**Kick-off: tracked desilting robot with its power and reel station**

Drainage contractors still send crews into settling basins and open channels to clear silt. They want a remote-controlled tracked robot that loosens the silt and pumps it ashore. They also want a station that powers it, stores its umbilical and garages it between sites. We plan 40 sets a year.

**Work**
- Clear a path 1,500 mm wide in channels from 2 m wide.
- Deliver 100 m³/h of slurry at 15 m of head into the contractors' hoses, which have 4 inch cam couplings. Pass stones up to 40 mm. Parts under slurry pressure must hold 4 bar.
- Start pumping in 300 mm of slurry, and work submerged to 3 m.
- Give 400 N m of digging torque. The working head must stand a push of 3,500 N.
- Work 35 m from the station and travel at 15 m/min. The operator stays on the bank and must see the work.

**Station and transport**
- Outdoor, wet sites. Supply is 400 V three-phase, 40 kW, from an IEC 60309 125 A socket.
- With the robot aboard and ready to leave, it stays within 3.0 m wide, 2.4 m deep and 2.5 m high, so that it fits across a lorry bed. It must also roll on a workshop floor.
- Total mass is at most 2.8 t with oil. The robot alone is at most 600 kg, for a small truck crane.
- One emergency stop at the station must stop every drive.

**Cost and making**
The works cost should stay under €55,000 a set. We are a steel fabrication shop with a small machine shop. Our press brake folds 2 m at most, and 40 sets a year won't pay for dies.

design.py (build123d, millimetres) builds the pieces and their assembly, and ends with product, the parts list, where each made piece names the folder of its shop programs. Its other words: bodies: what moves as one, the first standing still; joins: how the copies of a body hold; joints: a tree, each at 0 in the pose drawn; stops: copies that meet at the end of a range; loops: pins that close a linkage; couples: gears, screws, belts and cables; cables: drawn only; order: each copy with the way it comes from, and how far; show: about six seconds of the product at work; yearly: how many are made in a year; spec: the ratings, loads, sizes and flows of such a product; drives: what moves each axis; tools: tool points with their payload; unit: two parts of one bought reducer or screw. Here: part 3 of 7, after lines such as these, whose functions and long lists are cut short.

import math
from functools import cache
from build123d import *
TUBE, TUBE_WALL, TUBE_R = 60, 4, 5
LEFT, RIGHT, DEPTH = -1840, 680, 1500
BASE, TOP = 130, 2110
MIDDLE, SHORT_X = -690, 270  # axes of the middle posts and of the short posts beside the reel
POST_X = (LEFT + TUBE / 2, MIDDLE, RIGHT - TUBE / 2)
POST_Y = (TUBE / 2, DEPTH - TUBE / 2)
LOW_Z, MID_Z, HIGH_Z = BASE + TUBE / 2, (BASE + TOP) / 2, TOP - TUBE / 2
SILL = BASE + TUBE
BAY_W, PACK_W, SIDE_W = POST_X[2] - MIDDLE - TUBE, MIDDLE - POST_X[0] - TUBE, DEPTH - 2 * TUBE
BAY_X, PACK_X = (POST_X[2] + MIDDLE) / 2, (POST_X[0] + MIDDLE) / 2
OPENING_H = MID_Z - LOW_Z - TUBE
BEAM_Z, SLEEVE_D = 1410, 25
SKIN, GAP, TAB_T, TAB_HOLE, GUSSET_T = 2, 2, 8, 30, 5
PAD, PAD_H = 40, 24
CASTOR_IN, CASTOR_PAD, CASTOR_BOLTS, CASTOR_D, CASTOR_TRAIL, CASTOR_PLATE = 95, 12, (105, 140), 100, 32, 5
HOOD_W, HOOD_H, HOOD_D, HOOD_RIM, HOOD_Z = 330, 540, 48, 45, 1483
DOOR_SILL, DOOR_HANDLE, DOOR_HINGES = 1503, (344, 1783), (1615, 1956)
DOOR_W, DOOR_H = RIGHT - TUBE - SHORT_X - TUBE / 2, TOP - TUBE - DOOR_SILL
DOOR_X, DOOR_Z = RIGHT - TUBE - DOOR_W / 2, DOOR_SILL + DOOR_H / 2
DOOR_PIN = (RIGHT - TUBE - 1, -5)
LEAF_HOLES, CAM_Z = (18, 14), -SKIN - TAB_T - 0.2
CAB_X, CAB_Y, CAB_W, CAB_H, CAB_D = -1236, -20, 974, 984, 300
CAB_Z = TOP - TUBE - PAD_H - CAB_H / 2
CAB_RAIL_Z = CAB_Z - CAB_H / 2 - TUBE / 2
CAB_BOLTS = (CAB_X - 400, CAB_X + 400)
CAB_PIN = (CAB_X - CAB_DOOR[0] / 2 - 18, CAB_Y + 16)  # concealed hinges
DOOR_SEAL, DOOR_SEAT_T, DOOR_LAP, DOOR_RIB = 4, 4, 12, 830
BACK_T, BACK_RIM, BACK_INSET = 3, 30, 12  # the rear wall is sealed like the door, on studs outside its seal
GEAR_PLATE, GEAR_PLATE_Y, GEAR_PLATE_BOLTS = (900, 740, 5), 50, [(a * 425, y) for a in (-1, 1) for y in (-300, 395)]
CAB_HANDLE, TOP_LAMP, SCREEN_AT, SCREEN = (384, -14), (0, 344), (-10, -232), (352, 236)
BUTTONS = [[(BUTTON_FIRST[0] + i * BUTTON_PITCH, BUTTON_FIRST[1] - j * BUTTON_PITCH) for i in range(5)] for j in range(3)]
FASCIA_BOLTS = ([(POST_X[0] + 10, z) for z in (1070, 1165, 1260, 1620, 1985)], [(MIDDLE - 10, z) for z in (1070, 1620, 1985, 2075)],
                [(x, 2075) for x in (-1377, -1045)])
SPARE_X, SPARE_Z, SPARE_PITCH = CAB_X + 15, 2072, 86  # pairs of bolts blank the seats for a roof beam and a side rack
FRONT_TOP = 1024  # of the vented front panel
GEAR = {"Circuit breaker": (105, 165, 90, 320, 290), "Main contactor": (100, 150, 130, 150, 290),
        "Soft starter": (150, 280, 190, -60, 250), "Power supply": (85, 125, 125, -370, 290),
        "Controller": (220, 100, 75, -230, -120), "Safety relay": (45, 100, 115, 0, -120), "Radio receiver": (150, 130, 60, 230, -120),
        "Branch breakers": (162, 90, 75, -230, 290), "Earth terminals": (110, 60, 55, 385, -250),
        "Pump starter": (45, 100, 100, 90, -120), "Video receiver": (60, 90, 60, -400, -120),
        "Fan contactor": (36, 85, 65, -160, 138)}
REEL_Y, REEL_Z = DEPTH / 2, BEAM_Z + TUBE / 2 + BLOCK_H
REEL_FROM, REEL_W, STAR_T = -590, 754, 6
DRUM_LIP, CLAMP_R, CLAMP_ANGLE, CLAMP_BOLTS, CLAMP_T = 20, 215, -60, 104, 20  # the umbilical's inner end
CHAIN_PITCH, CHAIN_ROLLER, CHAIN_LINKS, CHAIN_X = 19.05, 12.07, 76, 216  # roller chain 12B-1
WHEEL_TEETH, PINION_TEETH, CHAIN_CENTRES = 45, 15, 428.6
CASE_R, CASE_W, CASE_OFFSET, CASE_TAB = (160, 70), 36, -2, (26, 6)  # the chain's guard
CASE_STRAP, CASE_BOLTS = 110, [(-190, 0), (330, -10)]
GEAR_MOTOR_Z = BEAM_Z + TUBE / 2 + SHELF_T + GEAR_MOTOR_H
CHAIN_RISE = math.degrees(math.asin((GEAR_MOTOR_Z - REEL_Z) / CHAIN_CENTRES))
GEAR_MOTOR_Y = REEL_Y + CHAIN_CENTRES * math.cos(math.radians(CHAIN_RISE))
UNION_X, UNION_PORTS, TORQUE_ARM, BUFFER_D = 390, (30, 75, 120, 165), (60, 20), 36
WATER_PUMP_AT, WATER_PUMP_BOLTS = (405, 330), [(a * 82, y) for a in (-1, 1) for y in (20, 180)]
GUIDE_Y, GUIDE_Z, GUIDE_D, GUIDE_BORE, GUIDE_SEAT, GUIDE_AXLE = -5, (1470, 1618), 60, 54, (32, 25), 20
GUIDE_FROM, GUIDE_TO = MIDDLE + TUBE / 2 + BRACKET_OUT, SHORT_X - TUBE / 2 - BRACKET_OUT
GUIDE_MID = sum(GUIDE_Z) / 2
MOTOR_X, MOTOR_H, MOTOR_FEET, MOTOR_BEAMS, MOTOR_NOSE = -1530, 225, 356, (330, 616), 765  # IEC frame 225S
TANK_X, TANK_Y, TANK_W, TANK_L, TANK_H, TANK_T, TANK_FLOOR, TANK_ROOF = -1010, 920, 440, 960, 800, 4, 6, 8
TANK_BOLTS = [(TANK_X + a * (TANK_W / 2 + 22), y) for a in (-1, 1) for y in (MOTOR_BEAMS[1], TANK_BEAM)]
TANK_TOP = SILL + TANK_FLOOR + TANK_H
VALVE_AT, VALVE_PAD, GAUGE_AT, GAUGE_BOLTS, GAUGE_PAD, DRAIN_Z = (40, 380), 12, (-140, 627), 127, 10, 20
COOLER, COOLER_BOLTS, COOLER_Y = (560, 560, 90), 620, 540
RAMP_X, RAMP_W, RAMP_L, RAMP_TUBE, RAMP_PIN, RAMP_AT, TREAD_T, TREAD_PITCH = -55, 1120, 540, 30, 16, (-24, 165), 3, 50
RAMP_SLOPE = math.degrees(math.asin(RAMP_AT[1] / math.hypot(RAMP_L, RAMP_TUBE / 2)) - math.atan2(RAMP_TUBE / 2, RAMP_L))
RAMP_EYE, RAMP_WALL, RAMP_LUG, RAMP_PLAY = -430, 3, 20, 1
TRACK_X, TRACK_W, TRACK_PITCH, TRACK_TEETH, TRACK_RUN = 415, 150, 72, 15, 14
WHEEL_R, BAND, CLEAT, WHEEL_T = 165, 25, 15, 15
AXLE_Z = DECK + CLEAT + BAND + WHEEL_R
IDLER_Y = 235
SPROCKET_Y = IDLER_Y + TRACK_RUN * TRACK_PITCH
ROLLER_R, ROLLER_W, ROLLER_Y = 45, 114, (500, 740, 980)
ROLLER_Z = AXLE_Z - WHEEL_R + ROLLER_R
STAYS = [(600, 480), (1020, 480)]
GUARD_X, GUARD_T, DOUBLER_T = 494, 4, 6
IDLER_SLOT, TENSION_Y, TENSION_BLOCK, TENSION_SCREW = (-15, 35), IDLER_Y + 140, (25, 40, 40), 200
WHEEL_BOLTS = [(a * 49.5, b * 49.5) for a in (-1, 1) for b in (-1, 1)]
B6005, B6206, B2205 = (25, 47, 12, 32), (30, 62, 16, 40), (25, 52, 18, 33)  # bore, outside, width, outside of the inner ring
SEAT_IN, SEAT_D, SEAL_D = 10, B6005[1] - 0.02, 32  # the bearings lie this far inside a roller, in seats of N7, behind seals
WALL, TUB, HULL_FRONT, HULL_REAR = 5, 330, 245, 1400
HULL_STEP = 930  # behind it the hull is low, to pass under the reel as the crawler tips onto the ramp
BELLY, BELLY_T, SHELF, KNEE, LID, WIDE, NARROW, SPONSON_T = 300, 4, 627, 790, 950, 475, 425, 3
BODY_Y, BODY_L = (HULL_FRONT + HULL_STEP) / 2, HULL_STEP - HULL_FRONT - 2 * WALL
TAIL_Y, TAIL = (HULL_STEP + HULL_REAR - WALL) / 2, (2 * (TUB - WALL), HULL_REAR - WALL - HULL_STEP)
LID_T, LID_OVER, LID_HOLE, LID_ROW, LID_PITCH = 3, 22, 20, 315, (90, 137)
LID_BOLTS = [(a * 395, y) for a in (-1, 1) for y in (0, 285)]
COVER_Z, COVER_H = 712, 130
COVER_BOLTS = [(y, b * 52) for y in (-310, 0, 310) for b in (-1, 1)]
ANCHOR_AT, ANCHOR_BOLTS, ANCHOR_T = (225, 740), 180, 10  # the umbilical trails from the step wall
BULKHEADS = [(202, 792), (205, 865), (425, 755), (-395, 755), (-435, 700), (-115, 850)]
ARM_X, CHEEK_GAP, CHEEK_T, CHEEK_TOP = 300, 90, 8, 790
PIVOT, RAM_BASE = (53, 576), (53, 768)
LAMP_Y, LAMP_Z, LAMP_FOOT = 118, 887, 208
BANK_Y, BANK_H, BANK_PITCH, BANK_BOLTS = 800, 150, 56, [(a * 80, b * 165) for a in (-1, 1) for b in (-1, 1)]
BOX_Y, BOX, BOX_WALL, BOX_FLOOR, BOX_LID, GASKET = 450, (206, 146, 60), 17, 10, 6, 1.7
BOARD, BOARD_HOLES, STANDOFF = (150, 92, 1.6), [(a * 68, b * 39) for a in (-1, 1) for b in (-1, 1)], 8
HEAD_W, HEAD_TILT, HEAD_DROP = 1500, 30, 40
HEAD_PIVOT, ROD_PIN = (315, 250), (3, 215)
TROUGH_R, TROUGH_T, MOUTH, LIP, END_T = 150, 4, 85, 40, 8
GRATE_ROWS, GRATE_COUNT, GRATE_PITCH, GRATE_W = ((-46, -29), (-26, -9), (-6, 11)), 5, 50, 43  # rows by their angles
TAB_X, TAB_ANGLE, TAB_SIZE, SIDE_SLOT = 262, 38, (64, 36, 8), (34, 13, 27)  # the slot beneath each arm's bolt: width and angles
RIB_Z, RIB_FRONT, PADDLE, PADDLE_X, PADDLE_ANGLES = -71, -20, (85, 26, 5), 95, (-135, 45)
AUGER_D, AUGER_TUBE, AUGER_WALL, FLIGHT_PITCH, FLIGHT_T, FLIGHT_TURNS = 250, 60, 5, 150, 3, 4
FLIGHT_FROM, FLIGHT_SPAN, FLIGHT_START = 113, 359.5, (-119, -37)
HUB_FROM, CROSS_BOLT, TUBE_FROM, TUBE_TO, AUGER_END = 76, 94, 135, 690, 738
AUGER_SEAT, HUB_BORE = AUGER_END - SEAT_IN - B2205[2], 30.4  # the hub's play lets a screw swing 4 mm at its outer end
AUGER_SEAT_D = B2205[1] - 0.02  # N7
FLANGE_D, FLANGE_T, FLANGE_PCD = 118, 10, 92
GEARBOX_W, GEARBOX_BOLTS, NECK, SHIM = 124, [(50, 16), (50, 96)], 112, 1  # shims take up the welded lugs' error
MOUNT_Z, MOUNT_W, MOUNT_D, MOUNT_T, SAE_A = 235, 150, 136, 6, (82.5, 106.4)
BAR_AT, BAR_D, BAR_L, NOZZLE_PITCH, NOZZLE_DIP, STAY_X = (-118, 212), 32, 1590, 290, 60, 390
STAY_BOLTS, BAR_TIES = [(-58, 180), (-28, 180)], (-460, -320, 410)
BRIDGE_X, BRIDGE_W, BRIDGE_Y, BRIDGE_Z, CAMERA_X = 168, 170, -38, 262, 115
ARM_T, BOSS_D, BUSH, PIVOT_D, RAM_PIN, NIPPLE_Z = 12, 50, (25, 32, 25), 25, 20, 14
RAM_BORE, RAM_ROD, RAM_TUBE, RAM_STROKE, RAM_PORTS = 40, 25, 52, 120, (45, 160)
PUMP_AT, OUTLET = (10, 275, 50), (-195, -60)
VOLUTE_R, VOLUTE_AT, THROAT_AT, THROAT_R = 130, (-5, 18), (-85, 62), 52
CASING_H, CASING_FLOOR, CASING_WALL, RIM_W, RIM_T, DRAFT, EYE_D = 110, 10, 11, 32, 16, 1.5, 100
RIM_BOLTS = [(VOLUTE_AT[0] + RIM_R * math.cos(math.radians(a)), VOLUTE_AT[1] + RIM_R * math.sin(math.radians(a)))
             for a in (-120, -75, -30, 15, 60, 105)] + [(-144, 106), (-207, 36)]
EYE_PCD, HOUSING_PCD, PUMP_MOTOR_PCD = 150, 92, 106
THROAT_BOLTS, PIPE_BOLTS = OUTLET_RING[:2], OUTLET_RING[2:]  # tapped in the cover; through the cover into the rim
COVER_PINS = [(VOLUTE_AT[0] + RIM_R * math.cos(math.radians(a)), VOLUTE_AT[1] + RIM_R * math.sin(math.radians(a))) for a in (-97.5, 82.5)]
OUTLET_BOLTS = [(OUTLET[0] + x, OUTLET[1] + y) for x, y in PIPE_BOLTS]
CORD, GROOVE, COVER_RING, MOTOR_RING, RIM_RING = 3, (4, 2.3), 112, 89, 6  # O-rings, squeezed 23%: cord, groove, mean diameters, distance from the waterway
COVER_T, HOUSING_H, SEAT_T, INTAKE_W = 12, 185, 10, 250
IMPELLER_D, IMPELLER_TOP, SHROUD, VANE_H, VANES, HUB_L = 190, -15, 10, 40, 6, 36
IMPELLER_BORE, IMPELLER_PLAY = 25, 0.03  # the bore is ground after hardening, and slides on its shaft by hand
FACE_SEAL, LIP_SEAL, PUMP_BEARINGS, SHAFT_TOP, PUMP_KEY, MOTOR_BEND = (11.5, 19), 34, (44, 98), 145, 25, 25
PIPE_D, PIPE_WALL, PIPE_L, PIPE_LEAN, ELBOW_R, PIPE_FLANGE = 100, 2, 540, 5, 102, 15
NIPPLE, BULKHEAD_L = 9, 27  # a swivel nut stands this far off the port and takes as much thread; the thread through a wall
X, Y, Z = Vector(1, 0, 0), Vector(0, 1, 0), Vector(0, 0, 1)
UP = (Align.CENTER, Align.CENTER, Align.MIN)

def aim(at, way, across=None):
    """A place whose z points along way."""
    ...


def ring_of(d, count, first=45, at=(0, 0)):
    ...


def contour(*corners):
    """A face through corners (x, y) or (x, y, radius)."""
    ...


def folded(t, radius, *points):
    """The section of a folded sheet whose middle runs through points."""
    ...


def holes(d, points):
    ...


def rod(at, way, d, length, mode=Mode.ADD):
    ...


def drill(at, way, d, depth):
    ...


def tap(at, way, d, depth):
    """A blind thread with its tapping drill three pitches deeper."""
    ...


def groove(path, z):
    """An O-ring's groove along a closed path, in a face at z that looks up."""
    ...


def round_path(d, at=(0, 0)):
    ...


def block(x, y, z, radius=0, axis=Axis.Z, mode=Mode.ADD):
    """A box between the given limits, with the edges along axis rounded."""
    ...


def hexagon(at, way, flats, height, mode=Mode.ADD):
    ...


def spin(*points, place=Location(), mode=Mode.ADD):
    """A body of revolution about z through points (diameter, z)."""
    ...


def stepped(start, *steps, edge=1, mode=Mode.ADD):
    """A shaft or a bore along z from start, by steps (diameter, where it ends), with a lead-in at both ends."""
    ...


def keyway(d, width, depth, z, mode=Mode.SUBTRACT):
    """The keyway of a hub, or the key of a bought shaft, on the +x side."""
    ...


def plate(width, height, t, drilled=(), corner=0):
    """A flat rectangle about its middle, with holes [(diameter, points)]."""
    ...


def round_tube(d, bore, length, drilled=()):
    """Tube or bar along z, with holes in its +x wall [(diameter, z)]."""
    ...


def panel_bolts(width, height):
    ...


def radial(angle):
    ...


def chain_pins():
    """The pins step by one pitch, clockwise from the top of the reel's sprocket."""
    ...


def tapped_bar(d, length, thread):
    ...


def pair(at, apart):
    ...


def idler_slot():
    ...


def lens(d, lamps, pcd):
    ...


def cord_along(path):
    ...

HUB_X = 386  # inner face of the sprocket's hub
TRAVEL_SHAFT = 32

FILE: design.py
def make_wheel_axle():
    # Bolted between tub side and track guard
    start, end = TUB - TRACK_X, GUARD_X - TRACK_X
    with BuildPart() as axle:
        shoulder, bore = SEAT_IN - ROLLER_W / 2, B6005[0]
        spin((0, start), (SEAL_D - 2, start), (SEAL_D, start + 1), (SEAL_D, shoulder - 1), (SEAL_D - 2, shoulder), (bore, shoulder),
             (bore, end - 1), (bore - 2, end), (0, end))
        tap((0, 0, start), Z, 12, 24)
        tap((0, 0, end), -Z, 12, 24)
    return axle.part


def make_axle_spacer():
    # Retaining compound seals it on the axle; it carries the outer seal's sleeve
    with BuildPart() as spacer:
        length = GUARD_X - TRACK_X - ROLLER_W / 2 + SEAT_IN - 0.3
        stepped(0, (SEAL_D, length))
        stepped(0, (25.1, length), edge=0.5, mode=Mode.SUBTRACT)
    return spacer.part


def make_guard_stay():
    return tapped_bar(25, GUARD_X - TUB, 12)


def make_track_guard():
    with BuildPart() as guard:
        with BuildSketch():
            with Locations(((IDLER_Y + SPROCKET_Y) / 2, AXLE_Z + 6)):
                RectangleRounded(SPROCKET_Y - IDLER_Y + 2 * WHEEL_R, 2 * WHEEL_R + 14, 150)
            holes(13.5, [(y, ROLLER_Z) for y in ROLLER_Y] + STAYS)
            holes(110, [(SPROCKET_Y, AXLE_Z)])  # lets the mud out
            with Locations((TENSION_Y + TENSION_BLOCK[2] + 75, AXLE_Z)):  # for a spanner on both tension screws
                RectangleRounded(144, 120, 20, mode=Mode.SUBTRACT)
            idler_slot()
        extrude(amount=GUARD_T)
    return guard.part


def make_tension_block():
    # Its screw pushes one end of the idler's axle forward
    with BuildPart() as part:
        Box(*TENSION_BLOCK, align=UP)
        drill((0, 0, 0), Z, 12, TENSION_BLOCK[2])
    return part.part


def make_travel_motor():
    with BuildPart() as motor:  # wheel motor: its nose holds two taper roller bearings and a face seal
        block((-65, 65), (-65, 65), (-18, 0), 14)
        spin((0, -160), (96, -160), (106, -150), (106, -18), (100, 0), (100, 45), (80, 55), (0, 55))
        block((-30, 30), (40, 62), (-150, -95), 4)
        drill((0, 0, 55), -Z, 40.2, 170)
        for x, y in WHEEL_BOLTS:
            drill((x, y, 0), -Z, 12, 18)
    return motor.part


def make_travel_shaft():
    shoulder = HUB_X - TUB + WALL
    with BuildPart() as shaft:
        stepped(-114.5, (40, shoulder), (TRAVEL_SHAFT, shoulder + 54))
        keyway(TRAVEL_SHAFT, 10, 3, (shoulder + 4, shoulder + 49), Mode.ADD)
        drill((0, 0, shoulder + 54), -Z, 10, 24)
    return shaft.part


def make_end_washer():
    return round_tube(42, 11, 4)


# ---------------------------------------------------------------- head

TROUGH_L = HEAD_W - 2 * END_T
RIB_BACK = math.sqrt((TROUGH_R - TROUGH_T) ** 2 - RIB_Z**2)


def trough_outline(radius):
    """The U of the trough, as a solid face."""
    with BuildSketch(mode=Mode.PRIVATE) as sketch:
        with BuildLine():
            Polyline((0, radius), (-MOUTH, radius), (-MOUTH, -radius), (0, -radius))
            ThreePointArc((0, -radius), (radius, 0), (0, radius))
        make_face()
    return sketch.sketch


def wedge(start, end):
    return contour((0, 0), *[(2 * TROUGH_R * math.cos(math.radians(a)), 2 * TROUGH_R * math.sin(math.radians(a))) for a in (start, end)])


def make_trough():
    # Open to the front; its lower edge scrapes the floor
    mid, front = TROUGH_R - TROUGH_T / 2, TROUGH_T / 2 - MOUTH
    with BuildPart() as trough:
        with BuildSketch(Plane.YZ):
            with BuildLine():
                FilletPolyline((front, TROUGH_R + LIP), (front, mid), (0, mid), radius=5 + TROUGH_T / 2)
                ThreePointArc((0, mid), (mid, 0), (0, -mid))
                Line((0, -mid), (-MOUTH, -mid))
            trace(line_width=TROUGH_T)
        extrude(amount=TROUGH_L / 2, both=True)
        fillet(trough.edges().filter_by(Axis.Y).group_by(Axis.Z)[-1], 15)
        for row in GRATE_ROWS:  # the suction opening is a grate, which keeps out what the pump can't pass
            for k in range(GRATE_COUNT):
                extrude(Plane.YZ.offset((k - (GRATE_COUNT - 1) / 2) * GRATE_PITCH) * wedge(*row), amount=GRATE_W / 2, both=True,
                        mode=Mode.SUBTRACT)
        for x, _ in pair((0, 0), 2 * TAB_X):
            for width, *angles in (SIDE_SLOT, (11, TAB_ANGLE - 2.5, TAB_ANGLE + 2.5)):
                extrude(Plane.YZ.offset(x) * wedge(*angles), amount=width / 2, both=True, mode=Mode.SUBTRACT)
        extrude(Plane.YZ * contour((0, 0), (76, 2 * TROUGH_R), (-37, 2 * TROUGH_R), (-37, 0)), amount=37, both=True, mode=Mode.SUBTRACT)  # for the drive shaft
    return trough.part


def make_arm_tab():
    # On the inside of a lift arm; its bolt sets the trough for welding
    return plate(*TAB_SIZE, [(10, [(0, 0)])], 2)


def make_gearbox_rib():
    # Shields the gearbox from below
    return plate(GEARBOX_W - 4, RIB_BACK - RIB_FRONT, WALL, corner=3)


def make_auger_paddle():
    # Throws the sludge from the end of a screw against the grate
    return plate(*PADDLE, corner=2)


def make_end_plate():
    with BuildPart() as end:
        with BuildSketch():
            add(trough_outline(TROUGH_R))
            holes(40.3, [(0, 0)])
            holes(8, ring_of(FLANGE_PCD, 4))
        extrude(amount=END_T)
    return end.part


def make_end_flange():
    # Its stub carries the outer end of a screw
    with BuildPart() as flange:
        stepped(-FLANGE_T, (FLANGE_D, 0), (40, END_T), (B2205[0], HEAD_W / 2 - AUGER_SEAT + 2))
        for x, y in ring_of(FLANGE_PCD, 4):
            drill((x, y, 0), -Z, 9, FLANGE_T)
    return flange.part


def make_auger_tube():
    return round_tube(AUGER_TUBE, AUGER_TUBE - 2 * AUGER_WALL, TUBE_TO - TUBE_FROM)


def make_auger_hub():
    # A shear bolt ties it to the gearbox's shaft
    with BuildPart() as hub:
        stepped(HUB_FROM, (AUGER_TUBE, TUBE_FROM), (AUGER_TUBE - 2 * AUGER_WALL - 0.3, TUBE_FROM + 15))
        stepped(HUB_FROM, (HUB_BORE, TUBE_FROM + 15), mode=Mode.SUBTRACT)
        drill((0, -AUGER_TUBE, CROSS_BOLT), Y, 10.2, 2 * AUGER_TUBE)
    return hub.part


def make_auger_end(stock=0):
    # Holds the outer bearing and its seal; stock stays in their seat until the screw is welded
    with BuildPart() as end:
        stepped(TUBE_TO - 15, (AUGER_TUBE - 2 * AUGER_WALL - 0.3, TUBE_TO), (AUGER_TUBE, AUGER_END))
        stepped(TUBE_TO - 15, (40, AUGER_END), mode=Mode.SUBTRACT)
        spin((0, AUGER_SEAT), (AUGER_SEAT_D - stock, AUGER_SEAT), (AUGER_SEAT_D - stock, AUGER_END - 1 - stock / 2),
             (AUGER_SEAT_D + 2, AUGER_END), (0, AUGER_END), mode=Mode.SUBTRACT)
    return end.part


def make_auger_disc():
    # Shuts the bearing's room against the water in the tube
    return round_tube(46, 0, 3)


def helical(inner, outer, low, high, span, left):
    """A strip between two radii that winds about z at the flights' pitch."""
    with BuildPart() as strip:
        with BuildSketch(Plane.XZ):
            add(contour((inner, low), (outer, low), (outer, high), (inner, high)))
        sweep(path=Edge.make_helix(FLIGHT_PITCH, FLIGHT_PITCH * span / 360, (inner + outer) / 2, lefthand=left), is_frenet=True)
    return strip.part


def make_left_flight():
    return helical(AUGER_TUBE / 2 + 0.1, AUGER_D / 2, -FLIGHT_T / 2, FLIGHT_T / 2, FLIGHT_SPAN, False)


def make_right_flight():
    return helical(AUGER_TUBE / 2 + 0.1, AUGER_D / 2, -FLIGHT_T / 2, FLIGHT_T / 2, FLIGHT_SPAN, True)


def make_gearbox_case():
    half = GEARBOX_W / 2
    with BuildPart() as case:
        extrude(Plane.YZ * contour((-52, -22), (-24, -52), (30, -52), (52, -26), (52, 52), (-30, 52), (-52, 20)), amount=42, both=True)
        spin((0, -71), (52, -71), (58, -62), (84, -60), (92, -42), (92, 42), (84, 60), (58, 62), (52, 71), (0, 71), place=aim((0, 0, 0), X))
        spin((0, 40), (88, 40), (78, 70), (74, NECK), (0, NECK))
        block((-half, half), (34, 66), (0, NECK), 6, Axis.X)
        for a in (-1, 1):
            for y, z in ((-38, 42), (-40, -42), (-24, 92)):  # bolts of the split case
                rod((a * 36, y + 14, z), -Y, 20, 24)
                hexagon((a * 36, y - 10, z), -Y, 13, 6)
            for y, z in GEARBOX_BOLTS:
                drill((a * half, y, z), -a * X, 12, 24)
        drill((-71, 0, 0), X, 30.2, 142)
        drill((0, 0, 0), Z, 30.2, NECK)
        drill((0, 0, 15.8), Z, 44.2, 39.4)
    return case.part


def make_gearbox_output():
    with BuildPart() as shaft:
        stepped(-TUBE_FROM - 5, (30, TUBE_FROM + 5))
        for a in (-1, 1):
            drill((0, -15, a * CROSS_BOLT), Y, 10.2, 30)
    return shaft.part


def make_gearbox_input():
    with BuildPart() as shaft:
        stepped(16, (44, 55), (30, NECK + 1), (25, NECK + 43))
        keyway(25, 8, 3, (NECK + 4, NECK + 40), Mode.ADD)
    return shaft.part


def make_gearbox_lug():
    with BuildPart() as lug:
        with BuildSketch():
            add(contour((-62, TROUGH_R), (-48, 52, 12), (33, 52, 12), (33, -2, 8), (70, -2, 8), (TROUGH_R, 52), (TROUGH_R, TROUGH_R)))
            add(trough_outline(TROUGH_R - TROUGH_T), mode=Mode.INTERSECT)
            holes(13, GEARBOX_BOLTS)
        extrude(amount=CHEEK_T)
    return lug.part


def make_gearbox_shim():
    return round_tube(24, 13, SHIM)


def sleeve_coupling(length):
    with BuildPart() as sleeve:
        stepped(0, (44, length))
        stepped(0, (25, length), mode=Mode.SUBTRACT)
        keyway(25, 8, 3.3, (0, length))
    return sleeve.part


def make_auger_coupling():
    length = MOUNT_Z - NECK - 20
    with BuildPart() as coupling:  # two keyed hubs whose crowned teeth rock in a sealed sleeve: it takes 1 mm of offset
        stepped(0, (44, 28), (64, length - 22), (44, length))
        stepped(0, (25, length), mode=Mode.SUBTRACT)
        keyway(25, 8, 3.3, (0, length))
    return coupling.part


def make_motor_mount():
    top, half = MOUNT_Z - MOUNT_T / 2, (MOUNT_D - MOUNT_T) / 2
    heel = math.sqrt(TROUGH_R**2 - (MOUNT_D / 2 - MOUNT_T) ** 2)
    with BuildPart() as mount:
        extrude(Plane.YZ * folded(MOUNT_T, 8, (-half, TROUGH_R), (-half, top), (half, top), (half, heel)), amount=MOUNT_W / 2, both=True)
        drill((0, 0, MOUNT_Z), -Z, SAE_A[0] + 0.3, MOUNT_T)
        for x, y in pair((0, 0), SAE_A[1]):
            drill((x, y, MOUNT_Z), -Z, 13.5, MOUNT_T)
    return mount.part


AUGER_PORTS = [(-20, 62, 75), (20, 62, 115)]


def make_auger_motor():
    with BuildPart() as motor:  # SAE A flange
        extrude(contour((-82, 0, 16), (0, -58, 46), (82, 0, 16), (0, 58, 46)), amount=14)
        spin((0, -6), (SAE_A[0], -6), (SAE_A[0], 0), (78, 14), (80, 45), (92, 55), (92, 128), (96, 128), (96, 172), (92, 172), (92, 190),
             (0, 190))
        block((-38, 38), (20, 62), (55, 135), 5, Axis.Y)
        for x, y in ring_of(72, 7):
            hexagon((x, y, 190), Z, 13, 6)
        drill((0, 0, -6), Z, 32.2, 150)
        for x, y in pair((0, 0), SAE_A[1]):
            drill((x, y, 0), Z, 13.5, 14)
        for port in AUGER_PORTS:
            drill(port, -Y, 16, 16)
    return motor.part


def make_auger_motor_shaft():
    with BuildPart() as shaft:
        stepped(-62, (25, -18.5), (32, 143.5))
        keyway(25, 8, 3, (-58, -24), Mode.ADD)
    return shaft.part


def make_lift_arm():
    # Welded round the back of the trough
    with BuildPart() as arm:
        with BuildSketch():
            with BuildSketch(mode=Mode.PRIVATE) as beam:
                with Locations(HEAD_PIVOT):
                    Circle(36)
                add(contour((40, 168), (140, -20), (40, 100)))
                make_hull()
            add(beam.sketch)
            add(contour((-62, 140), (ROD_PIN[0], ROD_PIN[1] + 42, 24), (72, 130)))
            add(trough_outline(TROUGH_R), mode=Mode.SUBTRACT)
            holes(BOSS_D + 0.4, [HEAD_PIVOT])
            holes(RAM_PIN, [ROD_PIN])
        extrude(amount=ARM_T)
    return arm.part


def make_arm_boss(stock=0):
    # Holds the two bushes of the head's pivot, with a grease room between them; stock stays in the bore until it is welded
    end = CHEEK_GAP / 2 - 1
    with BuildPart() as boss:
        stepped(-end, (BOSS_D, end))
        stepped(-end, (BUSH[1] - stock, end), edge=1 + stock / 2, mode=Mode.SUBTRACT)
        drill((0, 0, NIPPLE_Z), -X, 6, BOSS_D)
    return boss.part


def make_arm_bush():
    return round_tube(BUSH[1], BUSH[0], BUSH[2])


def headed_pin(d, length):
    with BuildPart() as pin:
        stepped(-5, (d + 9, 0), (d - 0.08, length))
        tap((0, 0, length), -Z, 10, 18)
    return pin.part


PIN_L, FORK_W = CHEEK_GAP + 2 * CHEEK_T + 0.5, 34


def make_pivot_pin():
    return headed_pin(PIVOT_D, PIN_L)


def make_cylinder_pin():
    return headed_pin(RAM_PIN, PIN_L)


def make_rod_pin():
    return headed_pin(RAM_PIN, FORK_W + 0.5)


HEAD = Pos(0, *PIVOT) * Rot(-HEAD_TILT, 0, 0) * Pos(0, -HEAD_PIVOT[0], -HEAD_PIVOT[1])
RAM_LINE = (HEAD * Pos(0, *ROD_PIN)).position - Vector(0, *RAM_BASE)
RAM_L = RAM_LINE.length


def make_cylinder_barrel():
    """The rod leaves along x, the pin lies along y, the ports face z."""
    end = 72 + RAM_STROKE
    with BuildPart() as barrel:
        spin((0, 14), (RAM_TUBE - 8, 14), (RAM_TUBE, 22), (RAM_TUBE, end - 16), (RAM_TUBE + 4, end - 16), (RAM_TUBE + 4, end - 2),
             (RAM_TUBE, end), (0, end), place=aim((0, 0, 0), X))
        rod((0, 1 - CHEEK_GAP / 2, 0), Y, 38, CHEEK_GAP - 2)
        for x in RAM_PORTS:
            rod((x, 0, 0), Z, 28, 46)
        drill((32, 0, 0), X, RAM_BORE, RAM_STROKE + 18)
        drill((32, 0, 0), X, RAM_ROD + 0.1, end)
        drill((0, -CHEEK_GAP / 2, 0), Y, RAM_PIN + 0.1, CHEEK_GAP)
        for x in RAM_PORTS:
            drill((x, 0, 46), -Z, 16, 12)
    return barrel.part


def make_cylinder_rod():
    with BuildPart() as piston:
        rod((33, 0, 0), X, RAM_BORE - 0.1, 18)
        rod((33, 0, 0), X, RAM_ROD, RAM_L - 33 - 45)
    return piston.part


def make_cylinder_fork():
    with BuildPart() as fork:
        block((RAM_L - 44, RAM_L + 20), (-FORK_W / 2, FORK_W / 2), (-19, 19), 16, Axis.Y)
        rod((RAM_L - 86, 0, 0), X, FORK_W, 52)
        drill((RAM_L - 86, 0, 0), X, RAM_ROD, 41)
        block((RAM_L - 32, RAM_L + 22), (-ARM_T / 2 - 0.5, ARM_T / 2 + 0.5), (-20, 20), mode=Mode.SUBTRACT)
        drill((RAM_L, -FORK_W / 2, 0), Y, RAM_PIN, FORK_W)
    return fork.part


def nozzle_x():
    return [(k - 2.5) * NOZZLE_PITCH for k in range(6)]


def make_spray_bar():
    return round_tube(BAR_D, BAR_D - 5, BAR_L, [(12, x + BAR_L / 2) for x in nozzle_x()])


def make_nozzle():
    with BuildPart() as nozzle:
        stepped(BAR_D / 2 - 3, (11.8, BAR_D / 2), (19, 44), (14, 58), edge=0.5)
        drill((0, 0, 0), Z, 5, 60)
        drill((0, 0, 58), -Z, 6, 8)
    return nozzle.part


def make_jet():
    # Screws into a nozzle's tip and seats on it with its hexagon
    with BuildPart() as jet:
        rod((0, 0, 0), Z, 6, 6)
        with BuildSketch(Plane.XY.offset(6)):
            RegularPolygon(5, 6, major_radius=False)
        extrude(amount=3)
        drill((0, 0, 0), Z, 1.5, 9)
    return jet.part


def make_bar_plug():
    with BuildPart() as plug:
        stepped(-8, (BAR_D - 5.3, 0), (BAR_D - 2, 6))
    return plug.part


def make_bar_inlet():
    with BuildPart() as inlet:
        stepped(-8, (BAR_D - 5.3, 0), (BAR_D - 2, 16))
        drill((0, 0, -8), Z, 16, 24)
    return inlet.part


def make_bar_stay():
    with BuildPart() as stay:
        with BuildSketch():
            with Locations(BAR_AT):
                Circle(BAR_D / 2 + 7)
            add(contour((BAR_AT[0], BAR_AT[1] + 14), (BAR_AT[0], BAR_AT[1] - 14), (-76, 194), (-72, 166), (-12, 166, 6), (-12, 196, 6),
                        (-60, 212)))
            holes(BAR_D + 0.3, [BAR_AT])
            holes(9, STAY_BOLTS)
        extrude(amount=WALL)
    return stay.part


def make_bar_lug():
    with BuildPart() as lug:
        with BuildSketch():
            add(contour((-72, TROUGH_R), (-12, TROUGH_R), (-12, 196, 6), (-72, 196, 6)))
            holes(8, STAY_BOLTS)
        extrude(amount=CHEEK_T)
    return lug.part


def make_camera_bridge():
    half, top = (BRIDGE_W - 4) / 2, BRIDGE_Z - 2
    with BuildPart() as bridge:
        extrude(Plane.XZ * folded(4, 5, (-half, TROUGH_R), (-half, top), (half, top), (half, TROUGH_R)), amount=20, both=True)
        drill((CAMERA_X + 58 - BRIDGE_X, 0, BRIDGE_Z), -Z, 9, 4)
    return bridge.part


CAMERA = Pos(0, 0, 64) * Rot(22, 0, 0) * aim((0, -52, 0), Y)  # the camera's face, from its foot


def make_camera_body():
    with BuildPart() as camera:
        spin((0, 7), (56, 7), (60, 0), (94, 0), (96, 2), (96, 14), (64, 16), (64, 96), (0, 100), place=CAMERA)
        block((-20, 72), (-14, 14), (0, 4), 4)
        block((31, 36), (-12, 12), (0, 76), 4, Axis.X)
        hexagon((36, 0, 64), X, 13, 5)
        drill((58, 0, 0), Z, 9, 4)
    return camera.part


def make_camera_window():
    return lens(55, 8, 38)


def make_pump_seat():
    # Roof of the suction box, and the pump's seat
    x, y, z = PUMP_AT
    front = math.sqrt(TROUGH_R**2 - (z - SEAT_T) ** 2)
    with BuildPart() as seat:
        with BuildSketch():
            add(contour((-INTAKE_W / 2 - 14, front), (INTAKE_W / 2 + 14, front), (INTAKE_W / 2 + 14, y + 112, 12),
                        (-INTAKE_W / 2 - 14, y + 112, 12)))
            holes(EYE_D, [(x, y)])
            holes(10, ring_of(EYE_PCD, 4, at=(x, y)))
        extrude(amount=SEAT_T)
    return seat.part


INTAKE_LOW, INTAKE_KNEE, INTAKE_BACK = -110, 300, 365  # level at which the floor's upper face meets the trough, its bend, its end
INTAKE_RISE = 15  # the floor climbs behind the trough, to clear the ground at the foot of the ramp
INTAKE_TOE = Vector(math.sqrt(TROUGH_R**2 - INTAKE_LOW**2), INTAKE_LOW) + Vector(0, -TROUGH_T / 2).rotate(Axis.Z, INTAKE_RISE)
INTAKE_BEND = INTAKE_TOE.Y + (INTAKE_KNEE - INTAKE_TOE.X) * math.tan(math.radians(INTAKE_RISE))

def make_intake_side():
    top = PUMP_AT[2] - SEAT_T
    with BuildPart() as side:
        with BuildSketch():
            add(contour((80, top), (80, INTAKE_TOE.Y - 8), (INTAKE_TOE.X, INTAKE_TOE.Y - 8), (INTAKE_KNEE + 6, INTAKE_BEND - 7),
                        (INTAKE_BACK + 10, top - 10), (INTAKE_BACK + 10, top)))
            holes(2 * TROUGH_R, [(0, 0)])
        extrude(amount=TROUGH_T)
    return side.part


def make_intake_floor():
    # Leads the slurry from the trough to the pump's eye
    with BuildPart() as floor:
        extrude(Plane.YZ * folded(TROUGH_T, 5, INTAKE_TOE, (INTAKE_KNEE, INTAKE_BEND), (INTAKE_BACK, PUMP_AT[2] - SEAT_T - 1.2)),
                amount=INTAKE_W / 2, both=True)
    return floor.part


# ---------------------------------------------------------------- slurry pump


def volute(grow):
    """The plan of the casing, grown outward from its waterway: a widening turn, then the throat to the outlet."""
    throat = Vector(OUTLET) - Vector(THROAT_AT)
    with BuildSketch(mode=Mode.PRIVATE) as plan:
        with Locations(VOLUTE_AT):
            Circle(VOLUTE_R + grow)
        with Locations(Location(Vector(THROAT_AT) + throat / 2, math.degrees(math.atan2(throat.Y, throat.X)))):
            SlotCenterToCenter(throat.length, 2 * (THROAT_R + grow))
        corners = plan.vertices().sort_by_distance((-110, -70, 0))[0], plan.vertices().sort_by_distance((-105, 125, 0))[0]
        fillet(corners[0], 44 - grow)
        fillet(plan.vertices().sort_by_distance(corners[1])[0], 44 - grow)
    return plan.sketch


def drafted(plan, top, depth):
    """A plan that hangs down from top, and narrows by the draft."""
    prism = Solid.extrude(Pos(0, 0, top) * plan.face(), -Z * depth)
    return prism.draft(prism.faces().filter_by(Plane.XY, reverse=True), Plane.XY.offset(top), -DRAFT)


def casing_blank(stock=0):
    with BuildPart() as blank:
        add(drafted(volute(CASING_WALL), CASING_H, CASING_H + stock))
        add(drafted(volute(RIM_W), CASING_H + stock, RIM_T + stock))
        eaves = next(f for f in blank.faces().filter_by(Plane.XY) if abs(f.center().Z - CASING_H + RIM_T) < 0.1)
        fillet(eaves.inner_wires()[0].edges(), 4)
    return blank.part


def casing_core(prints=0):
    """The waterway and the eye; in the mould they run on into prints."""
    with BuildPart() as core:
        add(drafted(volute(0), CASING_H, CASING_H - CASING_FLOOR))
        fillet(core.edges().group_by(Axis.Z)[0], 4)
        if prints:
            add(drafted(volute(0), -CASING_H, prints).mirror(Plane.XY))
        spin((0, -prints), (EYE_D - 1 - prints / 7, -prints), (EYE_D - 1, 0), (EYE_D + 1, CASING_FLOOR), (0, CASING_FLOOR))
    return core.part


def countersunk(at, way):
    spin((0, 0), (22.4, 0), (11, 5.7), (11, 15), (0, 15), place=aim(at, way), mode=Mode.SUBTRACT)


def make_pump_casing():
    with BuildPart() as casing:
        add(casing_blank())
        add(casing_core(), mode=Mode.SUBTRACT)
        groove(lambda grow: volute(RIM_RING + grow), CASING_H)
        for x, y in RIM_BOLTS + OUTLET_BOLTS:
            drill((x, y, CASING_H), -Z, 10, RIM_T)
        for x, y in COVER_PINS:
            drill((x, y, CASING_H), -Z, 8, RIM_T)
        for x, y in ring_of(EYE_PCD, 4):
            countersunk((x, y, CASING_FLOOR), -Z)
    return casing.part


def make_cover_pin():
    # Locates the cover on the casing
    return round_tube(8, 5, 24)


def make_casing_cord():
    return cord_along(volute(RIM_RING).wire())


def make_pump_cover():
    # Closes the volute; carries bearing housing and outlet
    with BuildPart() as cover:
        with BuildSketch():
            add(volute(RIM_W))
            holes(11, RIM_BOLTS + OUTLET_BOLTS)
            holes(10, [(OUTLET[0] + x, OUTLET[1] + y) for x, y in THROAT_BOLTS])
            holes(8.2, COVER_PINS)
            holes(58.3, [(0, 0)])
            holes(PIPE_D - 2 * PIPE_WALL, [OUTLET])
        extrude(amount=COVER_T)
        for at in ((0, 0), OUTLET):
            groove(round_path(COVER_RING, at), COVER_T)
        for x, y in ring_of(HOUSING_PCD, 4):
            countersunk((x, y, 0), Z)
    return cover.part


OIL_Z = (FACE_SEAL[1] + LIP_SEAL) / 2


def make_bearing_housing():
    # A face seal, an oil room, a lip seal, then two bearings in a seat of H7; the motor's pilot sits in the top.
    # The lower one takes the impeller's pull: the broad face of its outer ring lies on the shoulder
    with BuildPart() as housing:
        stepped(-COVER_T, (58, 0), (126, 36), (96, HOUSING_H - 22), (126, HOUSING_H))
        stepped(-COVER_T, (50, FACE_SEAL[0]), (45, FACE_SEAL[1]), (38, LIP_SEAL), (47, PUMP_BEARINGS[0]), (B6206[1], HOUSING_H - 8),
                (80, HOUSING_H), mode=Mode.SUBTRACT)
        groove(round_path(MOTOR_RING), HOUSING_H)
        for x, y in ring_of(HOUSING_PCD, 4):
            tap((x, y, 0), Z, 10, 16)
        for x, y in ring_of(PUMP_MOTOR_PCD, 4):
            drill((x, y, HOUSING_H), -Z, 8, 22)
        drill((63, 0, OIL_Z), -X, 10.5, 48)  # fills the oil room
        drill((63, 0, OIL_Z), -X, 12, 14)
    return housing.part


def make_face_seal_seat():
    # Sits in a rubber cup
    return round_tube(45.1, 32, FACE_SEAL[1] - FACE_SEAL[0])


def make_face_seal_head():
    # Its rubber bellows grips the shaft; its spring bears on the impeller's back and holds the seat on its shoulder
    return round_tube(44, B6206[0] - 0.1, FACE_SEAL[0] - IMPELLER_TOP - 0.05)


def ring_sleeve(start, end):
    with BuildPart() as sleeve:
        stepped(start, (B6206[1] - 0.15, end), edge=0.5)
        stepped(start, (55, end), edge=0.5, mode=Mode.SUBTRACT)
    return sleeve.part


def make_bearing_spacer():
    # Between the outer rings; shorter than the shaft's collar, so that it doesn't preload them
    return ring_sleeve(PUMP_BEARINGS[0] + B6206[2], PUMP_BEARINGS[1] - 0.2)


def make_bearing_sleeve():
    # The motor's pilot holds the upper bearing by it
    return ring_sleeve(PUMP_BEARINGS[1] + B6206[2], HOUSING_H - 8.2)


PUMP_KEYS = (IMPELLER_TOP - HUB_L / 2, SHAFT_TOP - 14.5)


def make_pump_shaft():
    # Keyed to the impeller below and the coupling above
    foot = IMPELLER_TOP - HUB_L + 1
    with BuildPart() as shaft:
        stepped(foot, (IMPELLER_BORE - IMPELLER_PLAY, IMPELLER_TOP), (B6206[0], PUMP_BEARINGS[0] + B6206[2]), (38, PUMP_BEARINGS[1]),
                (B6206[0], PUMP_BEARINGS[1] + B6206[2] + 2), (25, SHAFT_TOP))
        with BuildSketch(Plane.YZ.offset(8.5)):
            with Locations(*[(0, z) for z in PUMP_KEYS]):
                SlotOverall(PUMP_KEY, 8, rotation=90)
        extrude(amount=5, mode=Mode.SUBTRACT)
        tap((0, 0, foot), Z, 10, 18)
    return shaft.part


def make_pump_coupling():
    return sleeve_coupling(58)


def impeller_casting(stock=0):
    """Recessed vortex impeller; its back is at z = 0 and the vanes hang down."""
    with BuildPart() as impeller:
        spin((0, stock), (IMPELLER_D + 0.05 * stock, stock), (IMPELLER_D - 0.05 * SHROUD, -SHROUD), (70, -SHROUD), (54, -SHROUD - 8),
             (50, -HUB_L - stock), (0, -HUB_L - stock))
        with BuildSketch(mode=Mode.PRIVATE) as root:
            SlotArc(Edge.make_three_point_arc((46, 0), (66, -11), (77, -37)), 11)
        with PolarLocations(0, VANES):
            add(drafted(root.sketch, -SHROUD, VANE_H))
        fillet([e for wire in impeller.faces().filter_by(Plane.XY).sort_by_distance((90, 20, -SHROUD))[0].inner_wires()
                for e in wire.edges()], 2.5)
    return impeller.part


def make_impeller():
    with BuildPart() as impeller:
        add(impeller_casting())
        stepped(-HUB_L, (IMPELLER_BORE, 0), mode=Mode.SUBTRACT)
        keyway(IMPELLER_BORE, 8, 3.3, (-HUB_L, 0))
    return impeller.part


BEND = Pos(0, 0, 52) * Rot(0, MOTOR_BEND, 0)
PUMP_PORTS = [(-26, 0, 128), (26, 0, 128)]


def make_pump_motor():
    with BuildPart() as motor:  # bent-axis piston motor
        block((-50, 50), (-50, 50), (0, 14), 10)
        spin((0, -8), (80, -8), (80, 14), (78, 52), (0, 52))
        spin((0, -22), (60, -22), (80, 0), (92, 30), (92, 74), (98, 74), (98, 90), (0, 90), place=BEND)
        add(BEND * Solid.make_box(88, 56, 40, Plane((-44, -28, 88))))
        add(BEND * Solid.make_cylinder(16, 64, Plane((18, 32, 108), z_dir=-Y)))
        drill((0, 0, -8), Z, 32.2, 55)
        for x, y in ring_of(PUMP_MOTOR_PCD, 4):
            drill((x, y, 0), Z, 9, 14)
        for port in PUMP_PORTS:
            add(BEND * Solid.make_cylinder(13.5, 16, Plane(port, z_dir=-Z)), mode=Mode.SUBTRACT)
    return motor.part


def make_pump_motor_shaft():
    with BuildPart() as shaft:
        stepped(-38, (25, -10), (32, 46.5))
        keyway(25, 8, 3, (-35, -13), Mode.ADD)
    return shaft.part


def make_pipe_flange():
    with BuildPart() as flange:
        with BuildSketch():
            Circle(THROAT_R + RIM_W)
            holes(PIPE_D - 2 * PIPE_WALL, [(0, 0)])
            holes(11, PIPE_BOLTS + THROAT_BOLTS)
        extrude(amount=PIPE_FLANGE)
    return flange.part


def make_discharge_pipe():
    with BuildPart() as pipe:
        add(Pos(0, 0, -20) * round_tube(PIPE_D, PIPE_D - 2 * PIPE_WALL, PIPE_L + 20))
        split(bisect_by=Plane((0, 0, 0), z_dir=Z.rotate(Axis.X, -PIPE_LEAN)))
    return pipe.part


def make_pipe_elbow():
    with BuildPart() as elbow:  # DN100 short-radius weld elbow: in along z, out along -y
        with BuildSketch():
            Circle(PIPE_D / 2)
            Circle(PIPE_D / 2 - PIPE_WALL, mode=Mode.SUBTRACT)
        revolve(axis=Axis((0, -ELBOW_R, 0), X), revolution_arc=90)
    return elbow.part


def make_hose_coupling():
    bore = PIPE_D - 2 * PIPE_WALL
    with BuildPart() as coupling:  # male half of a 4 inch cam coupling, MIL-C-27487
        spin((bore, 0), (108, 0), (119.6, 8), (119.6, 34), (109, 43), (109, 49), (119.6, 58), (119.6, 68), (117, 72), (108, 72), (bore, 60))
    return coupling.part


# ---------------------------------------------------------------- where each copy lies

SIDES = (-1, 1)


def across(y, z, x):
    """A tube or shaft along x that starts at x; its own y points up."""
    return aim((x, y, z), X, Y)


def along(x, z):
    """A tube between the front and the rear posts; its own y points up."""
    return aim((x, TUBE, z), Y, -X)


def facing(x, y, z):
    """A plate that faces the front: its own x and y are x and z."""
    return aim((x, y, z), -Y, X)


def sideways(side, x, t):
    """A plate of the crawler, drawn in y and z, between x and x + t on that side."""
    return across(0, 0, x if side > 0 else -x - t)


def outward(side, x, y, z):
    return aim((side * x, y, z), side * X, Y)


def spots(place, points, z=0, flip=False):
    return [place * Pos(x, y, z) * Rot(180 * flip, 0, 0) for x, y in points]


def point(place, *at):
    return [round(v, 3) for v in (place * Pos(*at)).position]


def way(place, *direction):
    return [round(b - a, 5) for a, b in zip(place.position, (place * Pos(*direction)).position)]


UPPER, LOWER = (MID_Z + HIGH_Z) / 2, (LOW_Z + MID_Z) / 2
# the openings that panels close: place on the outer face, width, height
OPENINGS = {"Side panel": [(aim((RIGHT, DEPTH / 2, LOWER), X, Y), SIDE_W, OPENING_H)],
            "Hood panel": [(aim((RIGHT, DEPTH / 2, UPPER), X, Y), SIDE_W, OPENING_H)],
            "Left panel": [(aim((LEFT, DEPTH / 2, LOWER), -X, -Y), SIDE_W, OPENING_H)],
            "Grille panel": [(aim((LEFT, DEPTH / 2, UPPER), -X, -Y), SIDE_W, OPENING_H)],
            "Gauge panel": [(aim((PACK_X, DEPTH, LOWER), Y, -X), PACK_W, OPENING_H)],
            "Rear panel": [(aim((PACK_X, DEPTH, UPPER), Y, -X), PACK_W, OPENING_H)],
            "Slotted panel": [(aim((DOOR_X, DEPTH, DOOR_Z), Y, -X), DOOR_W, DOOR_H)],
            "Front panel": [(facing(PACK_X, 0, (SILL + FRONT_TOP) / 2), PACK_W, FRONT_TOP - SILL)]}
ALL_OPENINGS = sum(OPENINGS.values(), [])
PANEL_BOLTS = [bolt for at, *size in ALL_OPENINGS for bolt in spots(at, panel_bolts(*size))]  # the last two go into the cabinet's rail


def corner_tabs(place, width, height):
    return [place * Pos(a * width / 2, b * height / 2, -SKIN - TAB_T) * Rot(0, 0, 90 * k)
            for k, (a, b) in enumerate(((-1, -1), (1, -1), (1, 1), (-1, 1)))]


CORNERS = [(x, y) for x in (LEFT, RIGHT) for y in (0, DEPTH)]
CASTORS = [Pos(x + (CASTOR_IN if x == LEFT else -CASTOR_IN), y + (-CASTOR_IN if y else CASTOR_IN), BASE - CASTOR_PAD) for x, y in CORNERS]
FORKS = [at * Rot(0, 0, turn) for at, turn in zip(CASTORS, (180, 180, 0, 0))]
HOOD = aim((RIGHT, DEPTH / 2, HOOD_Z), X, Y)
CAB = facing(CAB_X, CAB_Y + SKIN, CAB_Z)  # the back of the cabinet's door
CAB_BACK = aim((CAB_X, CAB_Y + CAB_D, CAB_Z), Y, -X)
BACK_INSIDE, BACK_OUTSIDE = CAB_BACK * Pos(0, 0, DOOR_SEAL), CAB_BACK * Pos(0, 0, DOOR_SEAL + BACK_T)
GEAR_FACE = BACK_INSIDE * Pos(0, 0, -PAD_H - GEAR_PLATE[2])
GEAR_PLACES = {name: GEAR_FACE * Pos(*size[3:]) * Rot(0, 180, 0) for name, size in GEAR.items()}
HANDLES = [facing(DOOR_HANDLE[0], 0, DOOR_HANDLE[1]), CAB * Pos(*CAB_HANDLE, SKIN)]
LEAVES = [Pos(*DOOR_PIN, z) for z in DOOR_HINGES]
PIVOTS = [Pos(*CAB_PIN, CAB_Z + s * (DOOR_RIB / 2 + 10)) for s in SIDES]  # in line with the door's ribs
SWITCHES = {"Power lamp": [TOP_LAMP], "Run lamp": BUTTONS[0][:4], "Selector": [BUTTONS[0][4], BUTTONS[1][4]],
            "Start button": BUTTONS[1][:4], "Stop button": BUTTONS[2][:4], "Emergency stop": BUTTONS[2][4:]}
REEL = across(REEL_Y, REEL_Z, 0)
COIL = REEL * Pos(0, 0, REEL_FROM + 1.5)
CHAIN = across(REEL_Y, REEL_Z, CHAIN_X) * Rot(0, 0, CHAIN_RISE)
GEAR_MOTOR, UNION = Pos(CHAIN_X, GEAR_MOTOR_Y, GEAR_MOTOR_Z), Pos(UNION_X, REEL_Y, REEL_Z)
DRUM_CLAMP = REEL * aim(radial(CLAMP_ANGLE) * CLAMP_R + Z * REEL_FROM, -radial(CLAMP_ANGLE + 90), radial(CLAMP_ANGLE))
WATER_PUMP = Pos(*WATER_PUMP_AT, BEAM_Z + TUBE / 2 - TUBE_R)
BLOCKS = [Pos(x, REEL_Y, REEL_Z) for x in (MIDDLE, SHORT_X)]


def sprocket_turn(pins, centre):
    """The angle at which a roller of the chain lies in the sprocket."""
    pin = pins - Vector(centre, 0)
    return Rot(0, 0, math.degrees(math.atan2(pin.Y, pin.X)))


PINION = CHAIN * Pos(CHAIN_CENTRES, 0, 0) * sprocket_turn(chain_pins()[25], CHAIN_CENTRES)
CASE = CHAIN * Pos(0, 0, CASE_OFFSET)
CASE_ENDS = [CASE * aim((x, 0, 0), Y, X) for x in (-CASE_R[0] - SKIN - CASE_TAB[0] / 2, CHAIN_CENTRES + CASE_R[1] + SKIN + CASE_TAB[0] / 2)]
BRACKETS = [Pos(GUIDE_FROM, 0, GUIDE_MID) * Rot(0, 180, 0), Pos(GUIDE_TO, 0, GUIDE_MID)]
GUIDE_ENDS = [aim((x, GUIDE_Y, z), into) for z in GUIDE_Z for x, into in ((GUIDE_FROM + 5, X), (GUIDE_TO - 5, -X))]
MOTOR = Pos(MOTOR_X, MOTOR_NOSE, SILL + MOTOR_H)
DRIVE = MOTOR * aim((0, 0, 0), Y, X)
TANK, TANK_LID = Pos(TANK_X, TANK_Y, SILL + TANK_FLOOR), Pos(TANK_X, TANK_Y, TANK_TOP + 2 * TANK_ROOF + GASKET)
MAINS_PLUG = TANK_LID * aim((130, -100, 64), Y, -X)
VALVE_SEAT, GAUGE_SEAT = TANK * facing(VALVE_AT[0], -TANK_L / 2, VALVE_AT[1]), TANK * aim((GAUGE_AT[0], TANK_L / 2, 0), Y, -X)
VALVE, GAUGE = VALVE_SEAT * Pos(0, 0, VALVE_PAD + GASKET), GAUGE_SEAT * Pos(0, GAUGE_AT[1], GAUGE_PAD)
COOLER_AT = Pos(POST_X[0], COOLER_Y, MID_Z + TUBE / 2)
STRAP_SEATS = [aim((SHORT_X - TUBE / 2, REEL_Y + y, BEAM_Z + z), -X, along_strap) for (y, z), along_strap in zip(CASE_BOLTS, (Y, Z))]
# rivet nuts in the frame: those under sheet, and those under a foot with its thickness
SHEET_SEATS = spots(facing(0, 0, 0), sum(FASCIA_BOLTS, [])) + [at * Pos(0, 0, -SKIN)
        for at in PANEL_BOLTS[-2:]] + [Pos(x, TUBE / 2, CAB_Z - CAB_H / 2) for x in CAB_BOLTS]
FOOT_SEATS = ([(at, TANK_FLOOR) for at in spots(Pos(0, 0, SILL), TANK_BOLTS)]
              + [(at, 8) for at in spots(COOLER_AT, [(10, a * COOLER_BOLTS / 2) for a in SIDES])]
              + [(at, CASE_TAB[1]) for at in STRAP_SEATS])
SPARE_SEATS = [*[aim((x, y, z), out) for y, out in ((0, -Y), (DEPTH, Y)) for x, z in pair((SPARE_X, SPARE_Z), SPARE_PITCH)],
               *[aim((POST_X[0], DEPTH, MID_Z + b * SPARE_PITCH / 2), Y) for b in SIDES]]
POST_SEATS = [at * facing(LEAF_HOLES[0], -DOOR_PIN[1], b * LEAF_HOLES[1]) for at in LEAVES for b in SIDES]
EARTHS = [CAB * aim((-320, -370, 0), -Z, Y), aim((CAB_X - CAB_W / 2 + SKIN, CAB_Y + 130, CAB_Z - 330), X, Z),
          aim((CAB_X - 200, TUBE + SKIN, CAB_RAIL_Z), Y, -X)]  # door, cabinet, frame
RAMP = Pos(RAMP_X, *RAMP_AT) * Rot(RAMP_SLOPE, 0, 0)
RAMP_EYES = [RAMP * Pos(0, RAMP_EYE, 6) * Rot(0, 0, 90 - 90 * s) * Pos(RAMP_W / 2, 0, 0) for s in SIDES]

WHEELS = [outward(s, TRACK_X, y, z) for s in SIDES for y, z in [(IDLER_Y, AXLE_Z), *[(y, ROLLER_Z) for y in ROLLER_Y]]]
WHEEL_BEARINGS = [at * Pos(0, 0, z) for at in WHEELS for z in (SEAT_IN - ROLLER_W / 2, ROLLER_W / 2 - SEAT_IN - B6005[2])]
WHEEL_SEALS = [at * Rot(turn, 0, 0) * Pos(0, 0, 1 - ROLLER_W / 2) for at in WHEELS for turn in (0, 180)]
TENSIONERS = [aim((s * x, TENSION_Y, AXLE_Z), Y, X) for x in (TUB + TENSION_BLOCK[0] / 2, GUARD_X - TENSION_BLOCK[0] / 2) for s in SIDES]
TRAVEL = [aim((s * (TUB - WALL), SPROCKET_Y, AXLE_Z), s * X, s * Y) for s in SIDES]
AXLE_ENDS = [(IDLER_Y, AXLE_Z), *[(y, ROLLER_Z) for y in ROLLER_Y], *STAYS]
COVERS = [aim((s * WIDE, BODY_Y, COVER_Z), s * X, s * Y) for s in SIDES]
LID_AT, TAIL_AT, BANK_AT = Pos(0, BODY_Y, LID), Pos(0, TAIL_Y, SHELF), Pos(0, BANK_Y, BELLY + BELLY_T)
HULL_SEATS = [(seat, SKIN) for at in COVERS for seat in spots(at, COVER_BOLTS)] + [(seat, LID_T) for seat in spots(LID_AT, LID_BOLTS)]
LAMPS = [Pos(s * ARM_X, LAMP_Y, LAMP_Z) for s in SIDES]
BOX_AT = Pos(0, BOX_Y, BELLY + BELLY_T)
BOARD_AT = BOX_AT * Pos(0, 0, BOX_FLOOR + STANDOFF)
ANCHOR = aim((ANCHOR_AT[0], HULL_STEP, ANCHOR_AT[1]), Y, -X)
RAMS = [aim((s * ARM_X, *RAM_BASE), RAM_LINE.cross(X), RAM_LINE) for s in SIDES]
PINS = [outward(s, ARM_X - CHEEK_GAP / 2 - CHEEK_T, *at) for at in (PIVOT, RAM_BASE)
        for s in SIDES] + [HEAD * outward(s, ARM_X - FORK_W / 2, *ROD_PIN) for s in SIDES]
PIN_ENDS = [at * Pos(0, 0, PIN_L if k < 4 else FORK_W + 0.5) for k, at in enumerate(PINS)]
AUGERS = [HEAD * outward(s, 0, 0, 0) for s in SIDES]
AUGER_SEALS = [at * Pos(0, 0, AUGER_END - 1) * Rot(180, 0, 0) for at in AUGERS]
END_FLANGES = [HEAD * aim((s * HEAD_W / 2, 0, 0), -s * X, Y) for s in SIDES]
BOSSES = [HEAD * outward(s, ARM_X, *HEAD_PIVOT) for s in SIDES]
ARM_TABS = [HEAD * Rot(TAB_ANGLE, 0, 0) * aim((s * TAB_X, TROUGH_R, 0), Y, X) for s in SIDES]
AUGER_MOTOR = HEAD * Pos(0, 0, MOUNT_Z)
BAR = HEAD * across(*BAR_AT, 0) * Rot(0, 0, 180 + NOZZLE_DIP)
NOZZLES = [BAR * aim((0, 0, x), X) for x in nozzle_x()]
CAMERA_AT = HEAD * Pos(CAMERA_X, BRIDGE_Y, BRIDGE_Z)
LAMP_SEATS = [(Pos(s * ARM_X, LAMP_FOOT, CHEEK_TOP), WALL) for s in SIDES] + [(CAMERA_AT * Pos(58, 0, 0), 4)]
PUMP = HEAD * Pos(*PUMP_AT)
PUMP_TOP = PUMP * Pos(0, 0, CASING_H + COVER_T)
PUMP_MOTOR = PUMP_TOP * Pos(0, 0, HOUSING_H)
PIPE = PUMP_TOP * Pos(*OUTLET, PIPE_FLANGE) * Rot(PIPE_LEAN, 0, 0)
WASHERS = [*[at * Pos(0, 0, HUB_X + 55 - TUB + WALL) for at in TRAVEL], *PIN_ENDS,
           PUMP_TOP * Pos(0, 0, IMPELLER_TOP - HUB_L) * Rot(180, 0, 0)]
WALL_UNIONS = [facing(x, HULL_FRONT, z) for x, z in BULKHEADS]
ADAPTERS = [*[AUGER_MOTOR * aim(port, Y, X) for port in AUGER_PORTS], HEAD * aim((BAR_L / 2 + 16, *BAR_AT), X, (0, 0.6, -0.8)),
            UNION * aim((UNION_PORTS[3], -70, 0), -Y)]
PUMP_ADAPTERS = [PUMP_MOTOR * BEND * Pos(*port) for port in PUMP_PORTS]
STEMS = [at * Pos(0, 0, NIPPLE) for at in WALL_UNIONS[:-1] + ADAPTERS[3:]]
INNER_STEMS = [at * aim((0, 0, NIPPLE - BULKHEAD_L), -Z) for at in WALL_UNIONS]
ELBOWS = [at * Pos(0, 0, NIPPLE) * Rot(0, 0, turn) for at, turn in zip((WALL_UNIONS[-1], *ADAPTERS[:3]), (275, 55, 45, 0))]
PUMP_ELBOWS = [at * Pos(0, 0, NIPPLE) * Rot(0, 0, turn) for at, turn in zip(PUMP_ADAPTERS, (195, 50))]
BANJOS = [ram * Pos(x, 0, 46) * Rot(0, 0, turn) for ram, turns in zip(RAMS, ((15, -35), (-40, -50))) for x, turn in zip(RAM_PORTS, turns)]

PLACES = {
    "Post": [Pos(x, POST_Y[1], BASE) for x in POST_X[1:]],
    "Corner post": [Pos(POST_X[0], POST_Y[1], BASE)],
    "Left post": [Pos(POST_X[0], POST_Y[0], BASE)],
    "Middle post": [Pos(MIDDLE, POST_Y[0], BASE)],
    "Door post": [Pos(POST_X[2], POST_Y[0], BASE)],
